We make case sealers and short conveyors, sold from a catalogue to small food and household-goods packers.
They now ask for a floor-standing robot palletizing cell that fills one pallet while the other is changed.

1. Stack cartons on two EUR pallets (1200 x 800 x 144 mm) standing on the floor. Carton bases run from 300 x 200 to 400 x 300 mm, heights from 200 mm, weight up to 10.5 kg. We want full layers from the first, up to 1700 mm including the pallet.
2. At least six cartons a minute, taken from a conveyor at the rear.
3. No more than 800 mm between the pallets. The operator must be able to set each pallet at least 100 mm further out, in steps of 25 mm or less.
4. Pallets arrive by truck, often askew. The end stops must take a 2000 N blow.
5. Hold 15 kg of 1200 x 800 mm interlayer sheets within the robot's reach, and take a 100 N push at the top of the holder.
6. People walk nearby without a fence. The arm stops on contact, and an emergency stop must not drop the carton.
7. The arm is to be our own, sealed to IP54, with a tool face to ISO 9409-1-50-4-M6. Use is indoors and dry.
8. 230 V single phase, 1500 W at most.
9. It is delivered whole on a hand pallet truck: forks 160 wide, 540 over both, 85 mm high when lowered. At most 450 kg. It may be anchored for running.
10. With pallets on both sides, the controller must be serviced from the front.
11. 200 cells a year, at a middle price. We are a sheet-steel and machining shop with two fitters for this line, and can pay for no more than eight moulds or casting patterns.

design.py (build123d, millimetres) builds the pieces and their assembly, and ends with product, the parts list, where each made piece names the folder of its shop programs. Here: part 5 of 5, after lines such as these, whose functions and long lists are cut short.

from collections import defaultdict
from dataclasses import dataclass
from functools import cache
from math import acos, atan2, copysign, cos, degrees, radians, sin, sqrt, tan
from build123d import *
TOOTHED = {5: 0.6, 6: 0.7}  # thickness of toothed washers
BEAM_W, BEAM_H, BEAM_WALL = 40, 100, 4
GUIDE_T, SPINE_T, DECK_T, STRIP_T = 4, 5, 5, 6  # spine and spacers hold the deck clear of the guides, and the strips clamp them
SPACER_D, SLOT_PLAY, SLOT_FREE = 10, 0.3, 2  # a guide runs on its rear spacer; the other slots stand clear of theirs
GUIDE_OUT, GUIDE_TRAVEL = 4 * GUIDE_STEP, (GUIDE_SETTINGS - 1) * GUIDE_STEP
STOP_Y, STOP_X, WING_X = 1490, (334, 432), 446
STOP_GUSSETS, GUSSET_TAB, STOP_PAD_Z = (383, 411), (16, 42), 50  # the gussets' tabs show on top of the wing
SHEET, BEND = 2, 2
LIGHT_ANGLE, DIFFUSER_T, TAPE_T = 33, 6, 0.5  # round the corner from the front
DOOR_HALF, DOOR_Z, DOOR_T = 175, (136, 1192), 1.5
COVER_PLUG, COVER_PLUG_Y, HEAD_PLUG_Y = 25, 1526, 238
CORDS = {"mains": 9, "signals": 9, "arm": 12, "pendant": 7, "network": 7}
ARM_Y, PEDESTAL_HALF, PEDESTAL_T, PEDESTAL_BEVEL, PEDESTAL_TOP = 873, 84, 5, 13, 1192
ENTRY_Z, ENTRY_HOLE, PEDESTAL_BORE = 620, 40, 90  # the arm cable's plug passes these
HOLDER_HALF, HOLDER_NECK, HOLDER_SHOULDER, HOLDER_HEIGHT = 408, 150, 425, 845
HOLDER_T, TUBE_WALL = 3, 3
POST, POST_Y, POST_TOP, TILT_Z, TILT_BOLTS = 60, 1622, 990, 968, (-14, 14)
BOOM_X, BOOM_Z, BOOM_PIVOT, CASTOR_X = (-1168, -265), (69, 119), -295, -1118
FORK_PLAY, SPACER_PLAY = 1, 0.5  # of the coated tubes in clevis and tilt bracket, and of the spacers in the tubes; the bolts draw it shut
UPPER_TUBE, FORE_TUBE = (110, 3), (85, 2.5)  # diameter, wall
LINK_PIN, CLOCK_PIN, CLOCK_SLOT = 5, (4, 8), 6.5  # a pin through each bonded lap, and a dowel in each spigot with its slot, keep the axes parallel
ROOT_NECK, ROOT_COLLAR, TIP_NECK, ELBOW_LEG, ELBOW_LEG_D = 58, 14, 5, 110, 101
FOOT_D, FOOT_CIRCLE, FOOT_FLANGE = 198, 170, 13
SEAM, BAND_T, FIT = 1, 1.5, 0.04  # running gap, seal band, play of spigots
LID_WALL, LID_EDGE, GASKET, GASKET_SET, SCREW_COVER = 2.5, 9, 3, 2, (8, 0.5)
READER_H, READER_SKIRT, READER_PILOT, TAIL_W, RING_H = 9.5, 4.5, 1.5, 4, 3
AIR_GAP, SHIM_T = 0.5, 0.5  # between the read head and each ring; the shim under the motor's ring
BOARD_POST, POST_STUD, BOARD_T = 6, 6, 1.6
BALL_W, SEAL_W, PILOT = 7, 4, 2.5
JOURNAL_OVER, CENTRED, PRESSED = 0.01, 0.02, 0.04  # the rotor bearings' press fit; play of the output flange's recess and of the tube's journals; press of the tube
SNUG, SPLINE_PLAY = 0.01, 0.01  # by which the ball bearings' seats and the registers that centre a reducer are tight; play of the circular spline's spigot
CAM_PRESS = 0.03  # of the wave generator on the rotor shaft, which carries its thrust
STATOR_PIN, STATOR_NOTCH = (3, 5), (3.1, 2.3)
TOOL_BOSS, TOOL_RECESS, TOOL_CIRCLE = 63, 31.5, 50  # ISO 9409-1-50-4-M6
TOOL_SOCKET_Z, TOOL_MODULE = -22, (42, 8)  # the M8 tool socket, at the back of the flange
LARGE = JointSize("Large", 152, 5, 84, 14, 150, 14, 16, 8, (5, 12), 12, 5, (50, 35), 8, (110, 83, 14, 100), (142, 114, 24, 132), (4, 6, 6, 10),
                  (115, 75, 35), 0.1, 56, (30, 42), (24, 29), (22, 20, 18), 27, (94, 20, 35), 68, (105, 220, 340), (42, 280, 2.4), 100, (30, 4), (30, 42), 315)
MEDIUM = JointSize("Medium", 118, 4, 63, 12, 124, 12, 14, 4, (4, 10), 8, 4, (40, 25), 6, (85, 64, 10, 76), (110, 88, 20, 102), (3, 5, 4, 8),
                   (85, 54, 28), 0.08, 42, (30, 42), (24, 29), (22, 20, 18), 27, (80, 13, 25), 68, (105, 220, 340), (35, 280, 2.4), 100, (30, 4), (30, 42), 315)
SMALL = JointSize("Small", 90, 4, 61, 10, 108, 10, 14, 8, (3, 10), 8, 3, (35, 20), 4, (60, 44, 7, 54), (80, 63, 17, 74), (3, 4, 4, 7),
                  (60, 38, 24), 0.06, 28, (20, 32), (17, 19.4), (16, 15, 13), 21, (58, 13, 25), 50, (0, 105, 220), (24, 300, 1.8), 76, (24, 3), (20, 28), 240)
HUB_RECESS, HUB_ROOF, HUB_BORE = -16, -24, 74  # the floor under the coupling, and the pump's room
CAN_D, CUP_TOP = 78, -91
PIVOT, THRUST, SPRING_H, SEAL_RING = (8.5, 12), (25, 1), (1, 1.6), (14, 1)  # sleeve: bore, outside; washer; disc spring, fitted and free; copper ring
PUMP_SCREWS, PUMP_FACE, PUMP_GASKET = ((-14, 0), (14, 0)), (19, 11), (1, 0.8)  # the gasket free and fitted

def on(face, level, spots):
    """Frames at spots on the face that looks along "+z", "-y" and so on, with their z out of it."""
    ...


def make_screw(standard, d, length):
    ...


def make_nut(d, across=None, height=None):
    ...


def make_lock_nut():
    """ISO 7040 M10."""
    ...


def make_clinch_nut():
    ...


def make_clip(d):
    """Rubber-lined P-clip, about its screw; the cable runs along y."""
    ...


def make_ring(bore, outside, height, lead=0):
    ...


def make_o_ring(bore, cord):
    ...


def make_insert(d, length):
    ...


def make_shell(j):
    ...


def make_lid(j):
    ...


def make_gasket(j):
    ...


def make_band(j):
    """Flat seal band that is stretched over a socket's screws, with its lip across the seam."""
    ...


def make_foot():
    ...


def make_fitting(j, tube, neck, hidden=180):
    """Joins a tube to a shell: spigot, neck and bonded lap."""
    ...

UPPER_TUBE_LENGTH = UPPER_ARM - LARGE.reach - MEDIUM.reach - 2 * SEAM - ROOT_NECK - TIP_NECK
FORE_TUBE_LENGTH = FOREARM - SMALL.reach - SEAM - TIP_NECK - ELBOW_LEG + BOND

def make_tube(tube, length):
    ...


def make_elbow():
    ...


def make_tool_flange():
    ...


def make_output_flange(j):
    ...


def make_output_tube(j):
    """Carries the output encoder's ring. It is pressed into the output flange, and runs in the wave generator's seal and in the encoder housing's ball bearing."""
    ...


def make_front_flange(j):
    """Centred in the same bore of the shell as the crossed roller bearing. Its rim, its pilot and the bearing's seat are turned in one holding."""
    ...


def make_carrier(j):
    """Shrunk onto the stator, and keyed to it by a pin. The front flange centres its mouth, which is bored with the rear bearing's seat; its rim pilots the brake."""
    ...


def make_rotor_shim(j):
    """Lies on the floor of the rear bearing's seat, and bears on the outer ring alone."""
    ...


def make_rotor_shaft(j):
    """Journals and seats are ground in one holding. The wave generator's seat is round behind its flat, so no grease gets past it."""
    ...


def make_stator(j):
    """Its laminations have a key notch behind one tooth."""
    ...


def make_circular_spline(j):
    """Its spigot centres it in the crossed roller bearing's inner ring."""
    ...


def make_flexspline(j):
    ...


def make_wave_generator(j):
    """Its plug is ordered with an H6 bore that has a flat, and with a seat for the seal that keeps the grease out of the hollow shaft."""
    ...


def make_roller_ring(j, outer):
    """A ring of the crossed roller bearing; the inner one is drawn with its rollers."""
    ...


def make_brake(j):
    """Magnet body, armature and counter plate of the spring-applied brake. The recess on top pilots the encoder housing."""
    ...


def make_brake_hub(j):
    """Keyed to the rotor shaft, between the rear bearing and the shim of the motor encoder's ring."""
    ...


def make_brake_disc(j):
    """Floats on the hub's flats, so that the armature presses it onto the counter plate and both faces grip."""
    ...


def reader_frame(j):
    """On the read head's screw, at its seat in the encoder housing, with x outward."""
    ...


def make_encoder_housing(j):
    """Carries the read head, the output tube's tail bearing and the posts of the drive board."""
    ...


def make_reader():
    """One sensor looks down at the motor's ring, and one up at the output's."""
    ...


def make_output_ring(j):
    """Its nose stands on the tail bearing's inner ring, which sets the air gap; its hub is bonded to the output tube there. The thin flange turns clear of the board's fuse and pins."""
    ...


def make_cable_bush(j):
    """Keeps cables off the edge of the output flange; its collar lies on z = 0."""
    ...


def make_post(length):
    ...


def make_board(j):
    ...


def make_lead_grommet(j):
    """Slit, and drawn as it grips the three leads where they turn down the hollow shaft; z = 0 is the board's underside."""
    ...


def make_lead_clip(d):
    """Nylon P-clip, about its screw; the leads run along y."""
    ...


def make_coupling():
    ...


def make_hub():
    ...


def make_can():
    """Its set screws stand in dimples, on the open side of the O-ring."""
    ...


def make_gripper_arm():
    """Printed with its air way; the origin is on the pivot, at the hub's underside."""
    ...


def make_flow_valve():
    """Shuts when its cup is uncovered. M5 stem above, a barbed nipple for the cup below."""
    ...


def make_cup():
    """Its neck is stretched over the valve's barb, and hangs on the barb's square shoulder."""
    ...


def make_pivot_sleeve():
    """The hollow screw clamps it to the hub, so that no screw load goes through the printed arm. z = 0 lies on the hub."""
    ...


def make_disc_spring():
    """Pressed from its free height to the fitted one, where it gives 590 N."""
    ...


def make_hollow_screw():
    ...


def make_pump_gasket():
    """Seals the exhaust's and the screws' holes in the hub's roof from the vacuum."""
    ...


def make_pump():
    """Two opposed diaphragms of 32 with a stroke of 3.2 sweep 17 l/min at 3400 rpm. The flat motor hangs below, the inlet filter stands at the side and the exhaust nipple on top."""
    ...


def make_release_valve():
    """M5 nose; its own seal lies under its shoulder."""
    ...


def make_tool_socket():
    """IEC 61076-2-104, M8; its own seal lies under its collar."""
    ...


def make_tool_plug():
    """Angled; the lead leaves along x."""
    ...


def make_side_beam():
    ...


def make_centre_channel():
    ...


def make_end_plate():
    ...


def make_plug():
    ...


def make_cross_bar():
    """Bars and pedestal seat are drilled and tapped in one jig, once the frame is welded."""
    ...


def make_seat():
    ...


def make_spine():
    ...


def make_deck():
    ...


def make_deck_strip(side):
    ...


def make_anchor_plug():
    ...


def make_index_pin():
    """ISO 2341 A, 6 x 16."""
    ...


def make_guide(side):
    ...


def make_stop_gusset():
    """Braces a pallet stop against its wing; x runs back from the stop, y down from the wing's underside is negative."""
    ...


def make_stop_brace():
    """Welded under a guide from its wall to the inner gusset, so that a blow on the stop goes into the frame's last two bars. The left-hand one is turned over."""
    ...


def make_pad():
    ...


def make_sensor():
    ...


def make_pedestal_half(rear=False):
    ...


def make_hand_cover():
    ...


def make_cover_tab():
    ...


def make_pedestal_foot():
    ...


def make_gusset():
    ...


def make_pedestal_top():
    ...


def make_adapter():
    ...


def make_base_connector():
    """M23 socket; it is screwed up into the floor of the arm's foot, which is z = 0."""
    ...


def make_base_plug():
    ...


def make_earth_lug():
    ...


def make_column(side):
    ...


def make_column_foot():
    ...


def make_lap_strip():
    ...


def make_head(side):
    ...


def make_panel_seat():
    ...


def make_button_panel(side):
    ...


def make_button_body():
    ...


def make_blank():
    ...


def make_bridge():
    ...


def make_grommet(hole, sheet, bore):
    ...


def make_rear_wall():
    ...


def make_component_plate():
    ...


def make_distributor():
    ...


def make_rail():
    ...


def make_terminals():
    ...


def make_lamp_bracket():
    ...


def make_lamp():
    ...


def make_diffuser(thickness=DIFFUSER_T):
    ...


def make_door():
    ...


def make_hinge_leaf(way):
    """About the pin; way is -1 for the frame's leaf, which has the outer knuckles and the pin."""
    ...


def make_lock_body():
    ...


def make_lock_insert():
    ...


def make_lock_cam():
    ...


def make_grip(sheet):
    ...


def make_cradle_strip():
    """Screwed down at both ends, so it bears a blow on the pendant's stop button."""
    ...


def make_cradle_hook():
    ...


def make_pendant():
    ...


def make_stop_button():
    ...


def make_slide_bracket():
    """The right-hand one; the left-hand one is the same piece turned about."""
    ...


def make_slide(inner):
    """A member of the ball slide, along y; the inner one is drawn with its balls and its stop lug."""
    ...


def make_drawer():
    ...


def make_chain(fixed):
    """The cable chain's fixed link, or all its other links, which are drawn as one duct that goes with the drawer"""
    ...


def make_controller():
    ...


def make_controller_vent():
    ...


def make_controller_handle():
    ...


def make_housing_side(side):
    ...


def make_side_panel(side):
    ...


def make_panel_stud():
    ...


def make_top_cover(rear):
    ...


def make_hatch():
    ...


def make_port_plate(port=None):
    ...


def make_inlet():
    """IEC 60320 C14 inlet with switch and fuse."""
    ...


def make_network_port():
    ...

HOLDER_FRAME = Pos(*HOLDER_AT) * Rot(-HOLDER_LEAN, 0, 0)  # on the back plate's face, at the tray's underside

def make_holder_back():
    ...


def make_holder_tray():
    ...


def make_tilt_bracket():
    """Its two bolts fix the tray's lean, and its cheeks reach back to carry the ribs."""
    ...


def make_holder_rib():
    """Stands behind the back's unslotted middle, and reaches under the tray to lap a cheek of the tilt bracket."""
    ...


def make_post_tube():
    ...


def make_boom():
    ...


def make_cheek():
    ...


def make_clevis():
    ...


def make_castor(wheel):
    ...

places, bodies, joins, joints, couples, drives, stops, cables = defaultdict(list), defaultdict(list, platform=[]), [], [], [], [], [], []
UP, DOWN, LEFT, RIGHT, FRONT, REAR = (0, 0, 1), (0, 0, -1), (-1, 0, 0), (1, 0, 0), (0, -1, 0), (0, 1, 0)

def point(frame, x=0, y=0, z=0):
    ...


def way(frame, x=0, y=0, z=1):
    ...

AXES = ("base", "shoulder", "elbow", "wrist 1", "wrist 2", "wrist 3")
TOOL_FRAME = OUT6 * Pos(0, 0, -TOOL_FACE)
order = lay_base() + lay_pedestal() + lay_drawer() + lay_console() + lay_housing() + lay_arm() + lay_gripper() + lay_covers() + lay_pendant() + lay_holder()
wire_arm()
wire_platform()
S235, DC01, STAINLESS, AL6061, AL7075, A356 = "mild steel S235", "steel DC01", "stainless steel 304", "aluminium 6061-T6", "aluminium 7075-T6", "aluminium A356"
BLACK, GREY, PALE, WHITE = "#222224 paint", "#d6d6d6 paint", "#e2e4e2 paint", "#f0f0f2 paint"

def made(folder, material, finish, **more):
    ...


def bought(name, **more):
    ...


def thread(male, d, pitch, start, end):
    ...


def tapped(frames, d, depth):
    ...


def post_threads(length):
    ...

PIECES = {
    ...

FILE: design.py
    "Small cable bush": bought("cable bush 13", finish="black plastic", material="PA6", grams=0.2),
    "Small tail bearing inner ring": bought("ball bearing 6702 2RS, 15 x 21 x 4", finish="steel", material="steel", grams=1.2),
    "Small tail bearing outer ring": bought("ball bearing 6702 2RS, 15 x 21 x 4", finish="steel", material="steel", grams=2.2),
    "Small motor encoder ring": bought("magnetic encoder ring, 17 bit absolute, bore 19.4", finish="blackened steel", material="steel", grams=18),
    "Small output encoder ring": bought("magnetic encoder ring, 20 bit absolute, bore 15", finish="blackened steel", material="steel", grams=10),
    "Small drive board": made("small_drive_board", "FR4", "green plastic"),
    "Encoder reader": bought("dual read head for absolute magnetic encoder rings, 3.3 V, SPI", finish="black plastic", material="epoxy", grams=2),
    "Stator pin": bought("ISO2338 3x5"),
    "Lead clip 8": bought("nylon P-clip 8 for M3", finish="white plastic", material="PA6", grams=0.3),
    "Lead clip 6": bought("nylon P-clip 6 for M3", finish="white plastic", material="PA6", grams=0.3),
    "Lead clip 3": bought("nylon P-clip 3 for M3", finish="white plastic", material="PA6", grams=0.2),
    "Screw cover": bought("self-adhesive screw cover 8 x 0.5", finish="#f0f0f2 plastic", material="PVC", grams=0.04),
    "Board post": bought("hex standoff M3 x 6, stud 6", finish="zinc steel", material="steel", grams=1, threads=post_threads(BOARD_POST)),
    "Upper arm root": made("upper_arm_root", AL6061, WHITE),
    "Upper arm tube": made("upper_arm_tube", AL6061, WHITE),
    "Upper arm tip": made("upper_arm_tip", AL6061, WHITE),
    "Elbow": made("elbow", A356, WHITE),
    "Forearm tube": made("forearm_tube", AL6061, WHITE),
    "Forearm tip": made("forearm_tip", AL6061, WHITE),
    "Spigot dowel": bought("ISO2338 4x8"),
    "Link pin 5x8": bought("ISO2338 5x8"),
    "Link pin 5x12": bought("ISO2338 5x12"),
    "Tool flange": made("tool_flange", AL6061, WHITE),
    "Tool supply module": bought("potted tool I/O module, CAN, 24 V 1 A, two outputs and an input", finish="black plastic", material="epoxy", grams=20),
    "Tool socket": bought("sealed M8 panel socket, 4 poles, 3 A", finish="chrome", material="brass", grams=5, threads=[thread(True, 8, 1, (0, 0, 0), (0, 0, -10)), thread(True, 8, 1, (0, 0, 9), (0, 0, 2))]),
    "Tool plug": bought("angled M8 plug, 4 poles, 3 A", finish="black plastic", material="TPU", grams=5, threads=[thread(False, 8, 1, (0, 0, 2.5), (0, 0, 9))]),
    "Gripper coupling": made("gripper_coupling", AL6061, "dark grey paint"),
    "Tool dowel": bought("ISO2338 6x10"),
    "Gripper hub": made("gripper_hub", AL6061, WHITE),
    "Vacuum pump": bought("twin-head diaphragm vacuum pump 24 V 18 W, 15 l/min, with filter and vacuum switch", finish="black plastic", material="aluminium", grams=300, threads=tapped(on("+z", 0, PUMP_SCREWS), 3, 9)),
    "Release valve": bought("solenoid release valve M5, normally shut, 24 V 2 W", finish="steel", material="steel", grams=18, threads=[thread(True, 5, 0.8, (0, 0, 0), (0, 0, 4.5))]),
    "Pump gasket": made("pump_gasket", "rubber NBR", "black rubber"),
    "Pump can": made("pump_can", AL6061, WHITE),
    "Can O-ring": bought("ORING 70x2"),
    "Gripper arm": made("gripper_arm", "PA12", "#f0f0f2 plastic"),
    "Cup insert": bought("INSERT M5x4"),
    "Pivot O-ring": bought("ORING 12x2"),
    "Pivot sleeve": made("pivot_sleeve", STAINLESS, "steel"),
    "Thrust washer": bought("shim washer 12 x 25 x 1", finish="steel", material="stainless steel", grams=3),
    "Disc spring": bought("disc spring EN 16983 C 25 x 12.2 x 0.7, free height 1.6", finish="blackened steel", material="spring steel", grams=2, flexible=True),
    "Copper ring": bought("copper sealing ring DIN 7603 A 8 x 14 x 1", finish="copper", material="copper", grams=0.9),
    "Hollow screw": bought("banjo screw M8 x 1 x 30", finish="steel", material="stainless steel", grams=11, threads=[thread(True, 8, 1, (0, 0, -16), (0, 0, -30))]),
    "Flow valve": bought("vacuum flow valve M5 with barbed cup nipple, shuts at 3 l/min", finish="aluminium", material="aluminium", grams=3, threads=[thread(True, 5, 0.8, (0, 0, 0), (0, 0, 4))]),
    "Suction cup": bought("bellows suction cup 30", finish="#e8e8ea rubber", material="silicone", grams=5),
    "Set screw M3x12": bought("ISO4026 M3x12"),
    "Button screw M3x6": bought("ISO7380 M3x6"),
    "Button screw M3x16": bought("ISO7380 M3x16"),
    "Button screw M4x6": bought("ISO7380 M4x6"),
    "Button screw M4x8": bought("ISO7380 M4x8"),
    "Button screw M5x6": bought("ISO7380 M5x6"),
    "Button screw M5x8": bought("ISO7380 M5x8"),
    "Button screw M6x8": bought("ISO7380 M6x8"),
    "Cap screw M3x6": bought("ISO4762 M3x6"),
    "Cap screw M3x20": bought("ISO4762 M3x20"),
    "Cap screw M3x25": bought("ISO4762 M3x25"),
    "Cap screw M3x35": bought("ISO4762 M3x35"),
    "Cap screw M4x16": bought("ISO4762 M4x16"),
    "Cap screw M4x25": bought("ISO4762 M4x25"),
    "Cap screw M4x40": bought("ISO4762 M4x40"),
    "Cap screw M5x35": bought("ISO4762 M5x35"),
    "Cap screw M5x50": bought("ISO4762 M5x50"),
    "Cap screw M6x10": bought("ISO4762 M6x10"),
    "Cap screw M6x16": bought("ISO4762 M6x16"),
    "Cap screw M8x25": bought("ISO4762 M8x25"),
    "Cap screw M10x80": bought("ISO4762 M10x80"),
    "Cap screw M12x50": bought("ISO4762 M12x50"),
    "Sunk screw M3x10": bought("ISO10642 M3x10"),
    "Sunk screw M4x10": bought("ISO10642 M4x10"),
    "Sunk screw M5x12": bought("ISO10642 M5x12"),
    "Sunk screw M6x14": bought("ISO10642 M6x14"),
    "Sunk screw M6x25": bought("ISO10642 M6x25"),
    "Sunk screw M10x30": bought("ISO10642 M10x30"),
}


def copies(name, piece):
    return [at * piece for at in places[name]]


if __name__ == "__main__":
    assembly = Compound(children=[
        *copies("Centre channel", make_centre_channel()),  # Centre channel
        *copies("Side beam", make_side_beam()),  # Side beam
        *copies("Cross bar", make_cross_bar()),  # Cross bar
        *copies("Pedestal seat", make_seat()),  # Pedestal seat
        *copies("Spine", make_spine()),  # Spine
        *copies("End plate", make_end_plate()),  # End plate
        *copies("Boom clevis", make_clevis()),  # Boom clevis
        *copies("Pallet sensor", make_sensor()),  # Pallet sensor
        *copies("Channel plug", make_plug()),  # Channel plug
        *copies("Pallet guide right", make_guide(1)),  # Pallet guide right
        *copies("Pallet guide left", make_guide(-1)),  # Pallet guide left
        *copies("Stop gusset", make_stop_gusset()),  # Stop gusset
        *copies("Stop brace", make_stop_brace()),  # Stop brace
        *copies("Pallet pad", make_pad()),  # Pallet pad
        *copies("Deck", make_deck()),  # Deck
        *copies("Deck spacer", make_ring(6.4, SPACER_D, SPINE_T, 0.2)),  # Deck spacer
        *copies("Deck strip right", make_deck_strip(1)),  # Deck strip right
        *copies("Deck strip left", make_deck_strip(-1)),  # Deck strip left
        *copies("Index pin", make_index_pin()),  # Index pin
        *copies("Anchor plug", make_anchor_plug()),  # Anchor plug
        *copies("Deck grommet", make_grommet(32, DECK_T, 20)),  # Deck grommet
        *copies("Pedestal foot", make_pedestal_foot()),  # Pedestal foot
        *copies("Pedestal half", make_pedestal_half()),  # Pedestal half
        *copies("Pedestal rear half", make_pedestal_half(True)),  # Pedestal rear half
        *copies("Pedestal top", make_pedestal_top()),  # Pedestal top
        *copies("Gusset", make_gusset()),  # Gusset
        *copies("Cover tab", make_cover_tab()),  # Cover tab
        *copies("Hand hole cover", make_hand_cover()),  # Hand hole cover
        *copies("Adapter plate", make_adapter()),  # Adapter plate
        *copies("Base plug", make_base_plug()),  # Base plug
        *copies("Base connector", make_base_connector()),  # Base connector
        *copies("Earth lug", make_earth_lug()),  # Earth lug
        *copies("Foot dowel", make_ring(0, 8, 20, 0.8)),  # Foot dowel
        *copies("Toothed washer M5", make_ring(5.3, 10, TOOTHED[5])),  # Toothed washer M5
        *copies("Toothed washer M6", make_ring(6.4, 11, TOOTHED[6])),  # Toothed washer M6
        *copies("Clinch nut M4", make_clinch_nut()),  # Clinch nut M4
        *copies("Clinch stud M5x12", make_ring(0, 5, 12, 0.4)),  # Clinch stud M5x12
        *copies("Nut M5", make_nut(5)),  # Nut M5
        *copies("Entry grommet", make_grommet(ENTRY_HOLE, PEDESTAL_T, CORDS["arm"])),  # Entry grommet
        *copies("Cable clip 7", make_clip(7)),  # Cable clip 7
        *copies("Cable clip 9", make_clip(9)),  # Cable clip 9
        *copies("Cover plug", make_grommet(COVER_PLUG, SHEET, 0)),  # Cover plug
        *copies("Beam grommet", make_grommet(16, BEAM_WALL, 9)),  # Beam grommet
        *copies("Slide bracket", make_slide_bracket()),  # Slide bracket
        *copies("Slide outer member", make_slide(False)),  # Slide outer member
        *copies("Slide inner member", make_slide(True)),  # Slide inner member
        *copies("Drawer", make_drawer()),  # Drawer
        *copies("Chain fixed link", make_chain(True)),  # Chain fixed link
        *copies("Cable chain", make_chain(False)),  # Cable chain
        *copies("Controller", make_controller()),  # Controller
        *copies("Controller vent", make_controller_vent()),  # Controller vent
        *copies("Controller handle", make_controller_handle()),  # Controller handle
        *copies("Column right", make_column(1)),  # Column right
        *copies("Column left", make_column(-1)),  # Column left
        *copies("Column foot", make_column_foot()),  # Column foot
        *copies("Lap strip", make_lap_strip()),  # Lap strip
        *copies("Console rear wall", make_rear_wall()),  # Console rear wall
        *copies("Bridge", make_bridge()),  # Bridge
        *copies("Component plate", make_component_plate()),  # Component plate
        *copies("Distributor", make_distributor()),  # Distributor
        *copies("Mounting rail", make_rail()),  # Mounting rail
        *copies("Terminal block", make_terminals()),  # Terminal block
        *copies("Lamp bracket", make_lamp_bracket()),  # Lamp bracket
        *copies("Light strip", make_lamp()),  # Light strip
        *copies("Diffuser tape", make_diffuser(TAPE_T)),  # Diffuser tape
        *copies("Diffuser", make_diffuser()),  # Diffuser
        *copies("Column head right", make_head(1)),  # Column head right
        *copies("Column head left", make_head(-1)),  # Column head left
        *copies("Panel seat", make_panel_seat()),  # Panel seat
        *copies("Button panel right", make_button_panel(1)),  # Button panel right
        *copies("Button panel left", make_button_panel(-1)),  # Button panel left
        *copies("Button body", make_button_body()),  # Button body
        *copies("Button cap", make_ring(0, 29.6, 10, 1)),  # Button cap
        *copies("Blank bezel", make_ring(26.1, 36, 2, 0.5)),  # Blank bezel
        *copies("Blank plug", make_blank()),  # Blank plug
        *copies("Panel nut", make_nut(22, 27, 5)),  # Panel nut
        *copies("Cradle strip", make_cradle_strip()),  # Cradle strip
        *copies("Cradle hook", make_cradle_hook()),  # Cradle hook
        *copies("Bridge grommet", make_grommet(20, SHEET, 10)),  # Bridge grommet
        *copies("Teach pendant", make_pendant()),  # Teach pendant
        *copies("Emergency stop collar", make_ring(22, 36, 4, 0.5)),  # Emergency stop collar
        *copies("Emergency stop button", make_stop_button()),  # Emergency stop button
        *copies("Door", make_door()),  # Door
        *copies("Hinge frame leaf", make_hinge_leaf(-1)),  # Hinge frame leaf
        *copies("Hinge door leaf", make_hinge_leaf(1)),  # Hinge door leaf
        *copies("Door pull", make_grip(DOOR_T)),  # Door pull
        *copies("Lock body", make_lock_body()),  # Lock body
        *copies("Lock insert", make_lock_insert()),  # Lock insert
        *copies("Lock nut", make_nut(22, 27, 5)),  # Lock nut
        *copies("Lock cam", make_lock_cam()),  # Lock cam
        *copies("Housing side right", make_housing_side(1)),  # Housing side right
        *copies("Housing side left", make_housing_side(-1)),  # Housing side left
        *copies("Inlet plate", make_port_plate("mains")),  # Inlet plate
        *copies("Network plate", make_port_plate("network")),  # Network plate
        *copies("Blank plate", make_port_plate()),  # Blank plate
        *copies("Mains inlet", make_inlet()),  # Mains inlet
        *copies("Network port", make_network_port()),  # Network port
        *copies("Front cover", make_top_cover(False)),  # Front cover
        *copies("Rear cover", make_top_cover(True)),  # Rear cover
        *copies("Cable hatch", make_hatch()),  # Cable hatch
        *copies("Side panel right", make_side_panel(1)),  # Side panel right
        *copies("Side panel left", make_side_panel(-1)),  # Side panel left
        *copies("Panel stud", make_panel_stud()),  # Panel stud
        *copies("Panel grip", make_grip(SHEET)),  # Panel grip
        *copies("Boom", make_boom()),  # Boom
        *copies("Boom spacer", make_ring(10.5, 18, BOOM_Z[1] - BOOM_Z[0] - 2 * TUBE_WALL - SPACER_PLAY, 0.5)),  # Boom spacer
        *copies("Post spacer", make_ring(10.5, 18, POST - 2 * TUBE_WALL - SPACER_PLAY, 0.5)),  # Post spacer
        *copies("Castor fork", make_castor(False)),  # Castor fork
        *copies("Castor wheel", make_castor(True)),  # Castor wheel
        *copies("Holder post", make_post_tube()),  # Holder post
        *copies("Post cheek", make_cheek()),  # Post cheek
        *copies("Holder tray", make_holder_tray()),  # Holder tray
        *copies("Holder back", make_holder_back()),  # Holder back
        *copies("Tilt bracket", make_tilt_bracket()),  # Tilt bracket
        *copies("Holder rib", make_holder_rib()),  # Holder rib
        *copies("Lock nut M10", make_lock_nut()),  # Lock nut M10
        *copies("Arm foot", make_foot()),  # Arm foot
        *copies("Large shell", make_shell(LARGE)),  # Large shell
        *copies("Large lid", make_lid(LARGE)),  # Large lid
        *copies("Large lid gasket", make_gasket(LARGE)),  # Large lid gasket
        *copies("Large seal band", make_band(LARGE)),  # Large seal band
        *copies("Large output flange", make_output_flange(LARGE)),  # Large output flange
        *copies("Large output tube", make_output_tube(LARGE)),  # Large output tube
        *copies("Large front flange", make_front_flange(LARGE)),  # Large front flange
        *copies("Large motor carrier", make_carrier(LARGE)),  # Large motor carrier
        *copies("Large rotor shaft", make_rotor_shaft(LARGE)),  # Large rotor shaft
        *copies("Large motor stator", make_stator(LARGE)),  # Large motor stator
        *copies("Large motor rotor", make_ring(LARGE.rotor_seat, LARGE.stator[1] - 1, LARGE.stator[2] - 6, 0.4)),  # Large motor rotor
        *copies("Large wave generator", make_wave_generator(LARGE)),  # Large wave generator
        *copies("Large flexspline", make_flexspline(LARGE)),  # Large flexspline
        *copies("Large circular spline", make_circular_spline(LARGE)),  # Large circular spline
        *copies("Large crossed roller outer ring", make_roller_ring(LARGE, True)),  # Large crossed roller outer ring
        *copies("Large crossed roller inner ring", make_roller_ring(LARGE, False)),  # Large crossed roller inner ring
        *copies("Large brake", make_brake(LARGE)),  # Large brake
        *copies("Large brake disc", make_brake_disc(LARGE)),  # Large brake disc
        *copies("Large brake hub", make_brake_hub(LARGE)),  # Large brake hub
        *copies("Large encoder housing", make_encoder_housing(LARGE)),  # Large encoder housing
        *copies("Large encoder shim", make_ring(*LARGE.shim, SHIM_T)),  # Large encoder shim
        *copies("Large tube seal", make_ring(LARGE.tube[0] - 0.4, LARGE.tube_seal[0] + 0.2, LARGE.tube_seal[1], 0.3)),  # Large tube seal
        *copies("Large lead grommet", make_lead_grommet(LARGE)),  # Large lead grommet
        *copies("Large rotor bearing inner ring", make_ring(LARGE.ball[0], LARGE.ball[0] + 3.8, BALL_W)),  # Large rotor bearing inner ring
        *copies("Large rotor bearing outer ring", make_ring(LARGE.ball[0] + 4.3, LARGE.ball[1], BALL_W, 0.3)),  # Large rotor bearing outer ring
        *copies("Large rotor shim", make_rotor_shim(LARGE)),  # Large rotor shim
        *copies("Large shaft seal", make_ring(LARGE.ball[0] - 0.3, LARGE.ball[0] + 8.2, SEAL_W, 0.3)),  # Large shaft seal
        *copies("Large cable bush", make_cable_bush(LARGE)),  # Large cable bush
        *copies("Large tail bearing inner ring", make_ring(LARGE.tube[1], LARGE.tube[1] + 2.4, TAIL_W, 0.2)),  # Large tail bearing inner ring
        *copies("Large tail bearing outer ring", make_ring(LARGE.tube[1] + 2.8, LARGE.tail, TAIL_W, 0.2)),  # Large tail bearing outer ring

        *copies("Large motor encoder ring", make_ring(LARGE.end_seat, LARGE.post_circle - 10, RING_H, 0.3)),  # Large motor encoder ring
        *copies("Large output encoder ring", make_output_ring(LARGE)),  # Large output encoder ring
        *copies("Large drive board", make_board(LARGE)),  # Large drive board
        *copies("Medium shell", make_shell(MEDIUM)),  # Medium shell
        *copies("Medium lid", make_lid(MEDIUM)),  # Medium lid
        *copies("Medium lid gasket", make_gasket(MEDIUM)),  # Medium lid gasket
        *copies("Medium seal band", make_band(MEDIUM)),  # Medium seal band
        *copies("Medium output flange", make_output_flange(MEDIUM)),  # Medium output flange
        *copies("Medium output tube", make_output_tube(MEDIUM)),  # Medium output tube
        *copies("Medium front flange", make_front_flange(MEDIUM)),  # Medium front flange
        *copies("Medium motor carrier", make_carrier(MEDIUM)),  # Medium motor carrier
        *copies("Medium rotor shaft", make_rotor_shaft(MEDIUM)),  # Medium rotor shaft
        *copies("Medium motor stator", make_stator(MEDIUM)),  # Medium motor stator
        *copies("Medium motor rotor", make_ring(MEDIUM.rotor_seat, MEDIUM.stator[1] - 1, MEDIUM.stator[2] - 6, 0.4)),  # Medium motor rotor
        *copies("Medium wave generator", make_wave_generator(MEDIUM)),  # Medium wave generator
        *copies("Medium flexspline", make_flexspline(MEDIUM)),  # Medium flexspline
        *copies("Medium circular spline", make_circular_spline(MEDIUM)),  # Medium circular spline
        *copies("Medium crossed roller outer ring", make_roller_ring(MEDIUM, True)),  # Medium crossed roller outer ring
        *copies("Medium crossed roller inner ring", make_roller_ring(MEDIUM, False)),  # Medium crossed roller inner ring
        *copies("Medium brake", make_brake(MEDIUM)),  # Medium brake
        *copies("Medium brake disc", make_brake_disc(MEDIUM)),  # Medium brake disc
        *copies("Medium brake hub", make_brake_hub(MEDIUM)),  # Medium brake hub
        *copies("Medium lead grommet", make_lead_grommet(MEDIUM)),  # Medium lead grommet
        *copies("Small shell", make_shell(SMALL)),  # Small shell
        *copies("Small lid", make_lid(SMALL)),  # Small lid
        *copies("Small lid gasket", make_gasket(SMALL)),  # Small lid gasket
        *copies("Small seal band", make_band(SMALL)),  # Small seal band
        *copies("Small output flange", make_output_flange(SMALL)),  # Small output flange
        *copies("Small output tube", make_output_tube(SMALL)),  # Small output tube
        *copies("Small front flange", make_front_flange(SMALL)),  # Small front flange
        *copies("Small motor carrier", make_carrier(SMALL)),  # Small motor carrier
        *copies("Small rotor shaft", make_rotor_shaft(SMALL)),  # Small rotor shaft
        *copies("Small motor stator", make_stator(SMALL)),  # Small motor stator
        *copies("Small motor rotor", make_ring(SMALL.rotor_seat, SMALL.stator[1] - 1, SMALL.stator[2] - 6, 0.4)),  # Small motor rotor
        *copies("Small wave generator", make_wave_generator(SMALL)),  # Small wave generator
        *copies("Small flexspline", make_flexspline(SMALL)),  # Small flexspline
        *copies("Small circular spline", make_circular_spline(SMALL)),  # Small circular spline
        *copies("Small crossed roller outer ring", make_roller_ring(SMALL, True)),  # Small crossed roller outer ring
        *copies("Small crossed roller inner ring", make_roller_ring(SMALL, False)),  # Small crossed roller inner ring
        *copies("Small brake", make_brake(SMALL)),  # Small brake
        *copies("Small brake disc", make_brake_disc(SMALL)),  # Small brake disc
        *copies("Small brake hub", make_brake_hub(SMALL)),  # Small brake hub
        *copies("Small encoder housing", make_encoder_housing(SMALL)),  # Small encoder housing
        *copies("Small encoder shim", make_ring(*SMALL.shim, SHIM_T)),  # Small encoder shim
        *copies("Small tube seal", make_ring(SMALL.tube[0] - 0.4, SMALL.tube_seal[0] + 0.2, SMALL.tube_seal[1], 0.3)),  # Small tube seal
        *copies("Small lead grommet", make_lead_grommet(SMALL)),  # Small lead grommet
        *copies("Small rotor bearing inner ring", make_ring(SMALL.ball[0], SMALL.ball[0] + 3.8, BALL_W)),  # Small rotor bearing inner ring
        *copies("Small rotor bearing outer ring", make_ring(SMALL.ball[0] + 4.3, SMALL.ball[1], BALL_W, 0.3)),  # Small rotor bearing outer ring
        *copies("Small rotor shim", make_rotor_shim(SMALL)),  # Small rotor shim
        *copies("Small shaft seal", make_ring(SMALL.ball[0] - 0.3, SMALL.ball[0] + 8.2, SEAL_W, 0.3)),  # Small shaft seal
        *copies("Small cable bush", make_cable_bush(SMALL)),  # Small cable bush
        *copies("Small tail bearing inner ring", make_ring(SMALL.tube[1], SMALL.tube[1] + 2.4, TAIL_W, 0.2)),  # Small tail bearing inner ring
        *copies("Small tail bearing outer ring", make_ring(SMALL.tube[1] + 2.8, SMALL.tail, TAIL_W, 0.2)),  # Small tail bearing outer ring
        *copies("Small motor encoder ring", make_ring(SMALL.end_seat, SMALL.post_circle - 10, RING_H, 0.3)),  # Small motor encoder ring
        *copies("Small output encoder ring", make_output_ring(SMALL)),  # Small output encoder ring
        *copies("Small drive board", make_board(SMALL)),  # Small drive board
        *copies("Encoder reader", make_reader()),  # Encoder reader
        *copies("Stator pin", make_ring(0, *STATOR_PIN, 0.3)),  # Stator pin
        *copies("Lead clip 8", make_lead_clip(8)),  # Lead clip 8
        *copies("Lead clip 6", make_lead_clip(6)),  # Lead clip 6
        *copies("Lead clip 3", make_lead_clip(3)),  # Lead clip 3
        *copies("Screw cover", make_ring(0, *SCREW_COVER)),  # Screw cover
        *copies("Board post", make_post(BOARD_POST)),  # Board post
        *copies("Upper arm root", make_fitting(LARGE, UPPER_TUBE, ROOT_NECK)),  # Upper arm root
        *copies("Upper arm tube", make_tube(UPPER_TUBE, UPPER_TUBE_LENGTH)),  # Upper arm tube
        *copies("Upper arm tip", make_fitting(MEDIUM, UPPER_TUBE, TIP_NECK)),  # Upper arm tip
        *copies("Elbow", make_elbow()),  # Elbow
        *copies("Forearm tube", make_tube(FORE_TUBE, FORE_TUBE_LENGTH)),  # Forearm tube
        *copies("Forearm tip", make_fitting(SMALL, FORE_TUBE, TIP_NECK, 0)),  # Forearm tip
        *copies("Spigot dowel", make_ring(0, *CLOCK_PIN, 0.4)),  # Spigot dowel
        *copies("Link pin 5x8", make_ring(0, LINK_PIN, 8, 0.5)),  # Link pin 5x8
        *copies("Link pin 5x12", make_ring(0, LINK_PIN, 12, 0.5)),  # Link pin 5x12
        *copies("Tool flange", make_tool_flange()),  # Tool flange
        *copies("Tool supply module", make_ring(0, *TOOL_MODULE, 0.5)),  # Tool supply module
        *copies("Tool socket", make_tool_socket()),  # Tool socket
        *copies("Tool plug", make_tool_plug()),  # Tool plug
        *copies("Gripper coupling", make_coupling()),  # Gripper coupling
        *copies("Tool dowel", make_ring(0, 6, 10, 0.6)),  # Tool dowel
        *copies("Gripper hub", make_hub()),  # Gripper hub
        *copies("Vacuum pump", make_pump()),  # Vacuum pump
        *copies("Release valve", make_release_valve()),  # Release valve
        *copies("Pump gasket", make_pump_gasket()),  # Pump gasket
        *copies("Pump can", make_can()),  # Pump can
        *copies("Can O-ring", make_o_ring(70, 2)),  # Can O-ring
        *copies("Gripper arm", make_gripper_arm()),  # Gripper arm
        *copies("Cup insert", make_insert(5, 4)),  # Cup insert
        *copies("Pivot O-ring", make_o_ring(PIVOT[1], 2)),  # Pivot O-ring
        *copies("Pivot sleeve", make_pivot_sleeve()),  # Pivot sleeve
        *copies("Thrust washer", make_ring(PIVOT[1] + 0.2, *THRUST)),  # Thrust washer
        *copies("Disc spring", make_disc_spring()),  # Disc spring
        *copies("Copper ring", make_ring(8.2, *SEAL_RING)),  # Copper ring
        *copies("Hollow screw", make_hollow_screw()),  # Hollow screw
        *copies("Flow valve", make_flow_valve()),  # Flow valve
        *copies("Suction cup", make_cup()),  # Suction cup
        *copies("Set screw M3x12", make_screw("ISO4026", 3, 12)),  # Set screw M3x12
        *copies("Button screw M3x6", make_screw("ISO7380", 3, 6)),  # Button screw M3x6
        *copies("Button screw M3x16", make_screw("ISO7380", 3, 16)),  # Button screw M3x16
        *copies("Button screw M4x6", make_screw("ISO7380", 4, 6)),  # Button screw M4x6
        *copies("Button screw M4x8", make_screw("ISO7380", 4, 8)),  # Button screw M4x8
        *copies("Button screw M5x6", make_screw("ISO7380", 5, 6)),  # Button screw M5x6
        *copies("Button screw M5x8", make_screw("ISO7380", 5, 8)),  # Button screw M5x8
        *copies("Button screw M6x8", make_screw("ISO7380", 6, 8)),  # Button screw M6x8
        *copies("Cap screw M3x6", make_screw("ISO4762", 3, 6)),  # Cap screw M3x6
        *copies("Cap screw M3x20", make_screw("ISO4762", 3, 20)),  # Cap screw M3x20
        *copies("Cap screw M3x25", make_screw("ISO4762", 3, 25)),  # Cap screw M3x25
        *copies("Cap screw M3x35", make_screw("ISO4762", 3, 35)),  # Cap screw M3x35
        *copies("Cap screw M4x16", make_screw("ISO4762", 4, 16)),  # Cap screw M4x16
        *copies("Cap screw M4x25", make_screw("ISO4762", 4, 25)),  # Cap screw M4x25
        *copies("Cap screw M4x40", make_screw("ISO4762", 4, 40)),  # Cap screw M4x40
        *copies("Cap screw M5x35", make_screw("ISO4762", 5, 35)),  # Cap screw M5x35
        *copies("Cap screw M5x50", make_screw("ISO4762", 5, 50)),  # Cap screw M5x50
        *copies("Cap screw M6x10", make_screw("ISO4762", 6, 10)),  # Cap screw M6x10
        *copies("Cap screw M6x16", make_screw("ISO4762", 6, 16)),  # Cap screw M6x16
        *copies("Cap screw M8x25", make_screw("ISO4762", 8, 25)),  # Cap screw M8x25
        *copies("Cap screw M10x80", make_screw("ISO4762", 10, 80)),  # Cap screw M10x80
        *copies("Cap screw M12x50", make_screw("ISO4762", 12, 50)),  # Cap screw M12x50
        *copies("Sunk screw M3x10", make_screw("ISO10642", 3, 10)),  # Sunk screw M3x10
        *copies("Sunk screw M4x10", make_screw("ISO10642", 4, 10)),  # Sunk screw M4x10
        *copies("Sunk screw M5x12", make_screw("ISO10642", 5, 12)),  # Sunk screw M5x12
        *copies("Sunk screw M6x14", make_screw("ISO10642", 6, 14)),  # Sunk screw M6x14
        *copies("Sunk screw M6x25", make_screw("ISO10642", 6, 25)),  # Sunk screw M6x25
        *copies("Sunk screw M10x30", make_screw("ISO10642", 10, 30)),  # Sunk screw M10x30
    ])

    def reach(base, shoulder, elbow, tilt, turn, seconds):
        """A move that keeps the gripper level, but for its tilt."""
        return {"move": dict(zip(AXES, (base, shoulder, elbow, shoulder + elbow, tilt, turn))), "seconds": seconds}

    def held_close(j):
        """The registers that centre a joint's reducer on its bearings: each piece's seating face, then its diameters with their height and band."""
        registers = {"shell": ((j.roller[3] / 2, j.z_bulkhead), [(j.roller[0] - SNUG, j.z_hat, [-0.03, 0.01])]),
                     "front flange": ((j.roller[3] / 2, j.z_carrier), [(j.roller[0], j.z_front + 2, "js6"), (j.stator[0] + FIT + SNUG, j.z_carrier + 1, "js6"), (j.ball[1] - SNUG, j.z_carrier, "JS6")]),
                     "motor carrier": ((j.roller[3] / 2, j.z_carrier), [(j.stator[0] + FIT, j.z_carrier + 1.5, "JS6"), (j.stator[0] - j.shrink, j.z_stator + 8, "JS6"), (j.ball[1] - SNUG, j.z_floor + 3, "JS6")]),
                     "output flange": ((j.spline[1] / 2 + 1, j.plate), [(j.spline[0] + CENTRED, j.plate + 0.5, "H7")])}
        bands = {f"{j.name} {piece}": {"datums": [[r, 0, z], [rounds[0][0] / 2, 0, rounds[0][1]]], "features": [{"at": [d / 2, 0, at], "size": band} for d, at, band in rounds]}
                 for piece, ((r, z), rounds) in registers.items()}
        journal, shoulder = (j.ball[0] + JOURNAL_OVER) / 2, j.z_carrier + PILOT
        seats = [[journal, 0, shoulder - BALL_W / 2], [journal, 0, j.z_floor + BALL_W / 2], [(j.end_seat + CAM_PRESS) / 2, 0, j.z_roller + 4]]
        bands[f"{j.name} rotor shaft"] = {"datums": seats[:2], "features": [{"at": at, "size": "js5", "position": 0.01} for at in seats]}
        if j is not MEDIUM:  # the heights of the read head's seat and the tail bearing's set the air gaps
            floors = [point(reader_frame(j), -2, 2.4), [j.tail / 2 - 0.5, 0, READER_H - TAIL_W]]
            tail_seat = {"at": [(j.tail - SNUG) / 2, 0, READER_H - TAIL_W / 2], "size": "JS6"}
            bands[f"{j.name} encoder housing"] = {"datums": [[-j.post_circle / 2 - 3, 0, 0], [(j.post_circle - 5 - FIT) / 2, 0, -0.5]], "features": [*[{"at": at, "place": 0.02} for at in floors], tail_seat]}
        return bands

    product = {
        "name": "Two-pallet cobot palletizing cell",
        "yearly": 200,
        "pieces": PIECES,
        "bodies": dict(bodies),
        "joins": joins,
        "joints": joints,
        "couples": couples,
        "drives": drives,
        "stops": stops,
        # The controller keeps the arm clear of itself, the platform and the pallets; the ranges listed are each joint's own
        # Mains 230 V 10 A: inlet with main switch and fuse -> controller; from its earth pin, wires to the inlet plate's stud and to the deck, and on to the pedestal.
        # 48 V 25 A: controller -> arm cable, with earth to the foot -> base plug -> 4 mm2 cores and XT60 plugs (30 A) to base, shoulder and elbow
        #   -> the elbow's 15 A fuse -> 1.5 mm2 cores and XT30 plugs (15 A) to the three wrists. Each bridge has its own fuse: 20 A, in the wrists 8 A.
        # Each joint's board: three-phase bridge, limited to the joint's peak torque (17 A, elbow 12 A, wrists 4.5 A) -> MR30 plug (15 A, 30 A in bursts) -> three motor leads;
        #   two switches in series -> two brake leads; two thermistor leads; 3.3 V and SPI -> encoder cable.
        # Bus lead, from the arm cable through every board to the tool: a CAN pair, torque-off lines A and B at 48 V, and the tool's 24 V 1 A with its return.
        # 24 V 1 A: controller -> bus lead -> tool module -> M8 lead -> the pump and the release valve (each on an output of its own) and the vacuum switch's signal.
        # 24 V 2 A: controller -> signal cable -> terminal block -> distributor -> two buttons, two light strips, two pallet sensors.
        # Emergency stop: pendant cable -> the controller's safety relays, which drop both torque-off lines and cut the 48 V. Either line alone takes the gates' supply
        #   and opens the brake's circuit, whatever the motors feed back; the brakes close by their springs. The tool's 24 V stays on, so the pump keeps the carton held.
        # Each lead ends in the mating plug of its socket; those on the boards aren't drawn
        "cables": cables,
        "order": order,
        # 12.5 kg at the flange, less the gripper's 2. The load hangs at the cups' lips, one cup's height below this point
        "tools": [{"on": "Pump can-1", "at": point(TOOL_FRAME, z=CUP_TOP), "payload_kg": 10.5}],
        "stands": False,  # it stands by itself for moving, but runs only when anchored
        "mounted": ["Side beam-1", "Side beam-2"],
        "show": [
            reach(0, 25, 0, 0, -60, 0.6),  # lift clear of the housing
            reach(88, 25, 0, -20, -180, 1.1),  # swing to the infeed at the rear
            reach(88, 13, 5, 0, -180, 0.5),  # pick
            reach(88, 25, 0, 0, -120, 0.5),
            reach(-10, 25, 0, 0, 60, 1.2),  # carry it over the right-hand pallet
            reach(-10, -35, 50, 0, 180, 1.1),  # turn it and set it down
            reach(0, 0, 0, 0, 0, 1.1),
        ],
        "tolerances": {**held_close(LARGE), **held_close(MEDIUM), **held_close(SMALL)},
        "carries": [{"on": ["Holder tray-1"], "newtons": 150}],  # a stack of interlayers
        "spec": {
            "grams": 390000,
            "volts": 230,
            "watts": 1500,
            "loads": [{"on": "Pallet guide right-1", "newtons": 2000, "way": list(REAR), "at": [sum(STOP_X) / 2 + GUIDE_OUT, STOP_Y, STOP_PAD_Z]},  # a pallet's blow on the stop
                      {"on": "Holder back-1", "newtons": 100, "way": way(HOLDER_FRAME, 0, 1, 0), "at": point(HOLDER_FRAME, z=HOLDER_HEIGHT - 20)}],  # a hand's or the arm's push
            "mates": [["Tool flange-1", f"PCD {TOOL_CIRCLE}"], ["Arm foot-1", f"PCD {FOOT_CIRCLE}"]],
            # an uncovered cup's valve shuts, and then leaks 0.8 l/min, so the pump holds the carton with up to four cups off it
            "flows": [{"of": "air", "bar": 0.6, "bore": 2.5, "in": point(places["Suction cup"][-1], z=-20), "out": point(TOOL_FRAME, 12, 30, HUB_ROOF - 11)}],
        },
    }
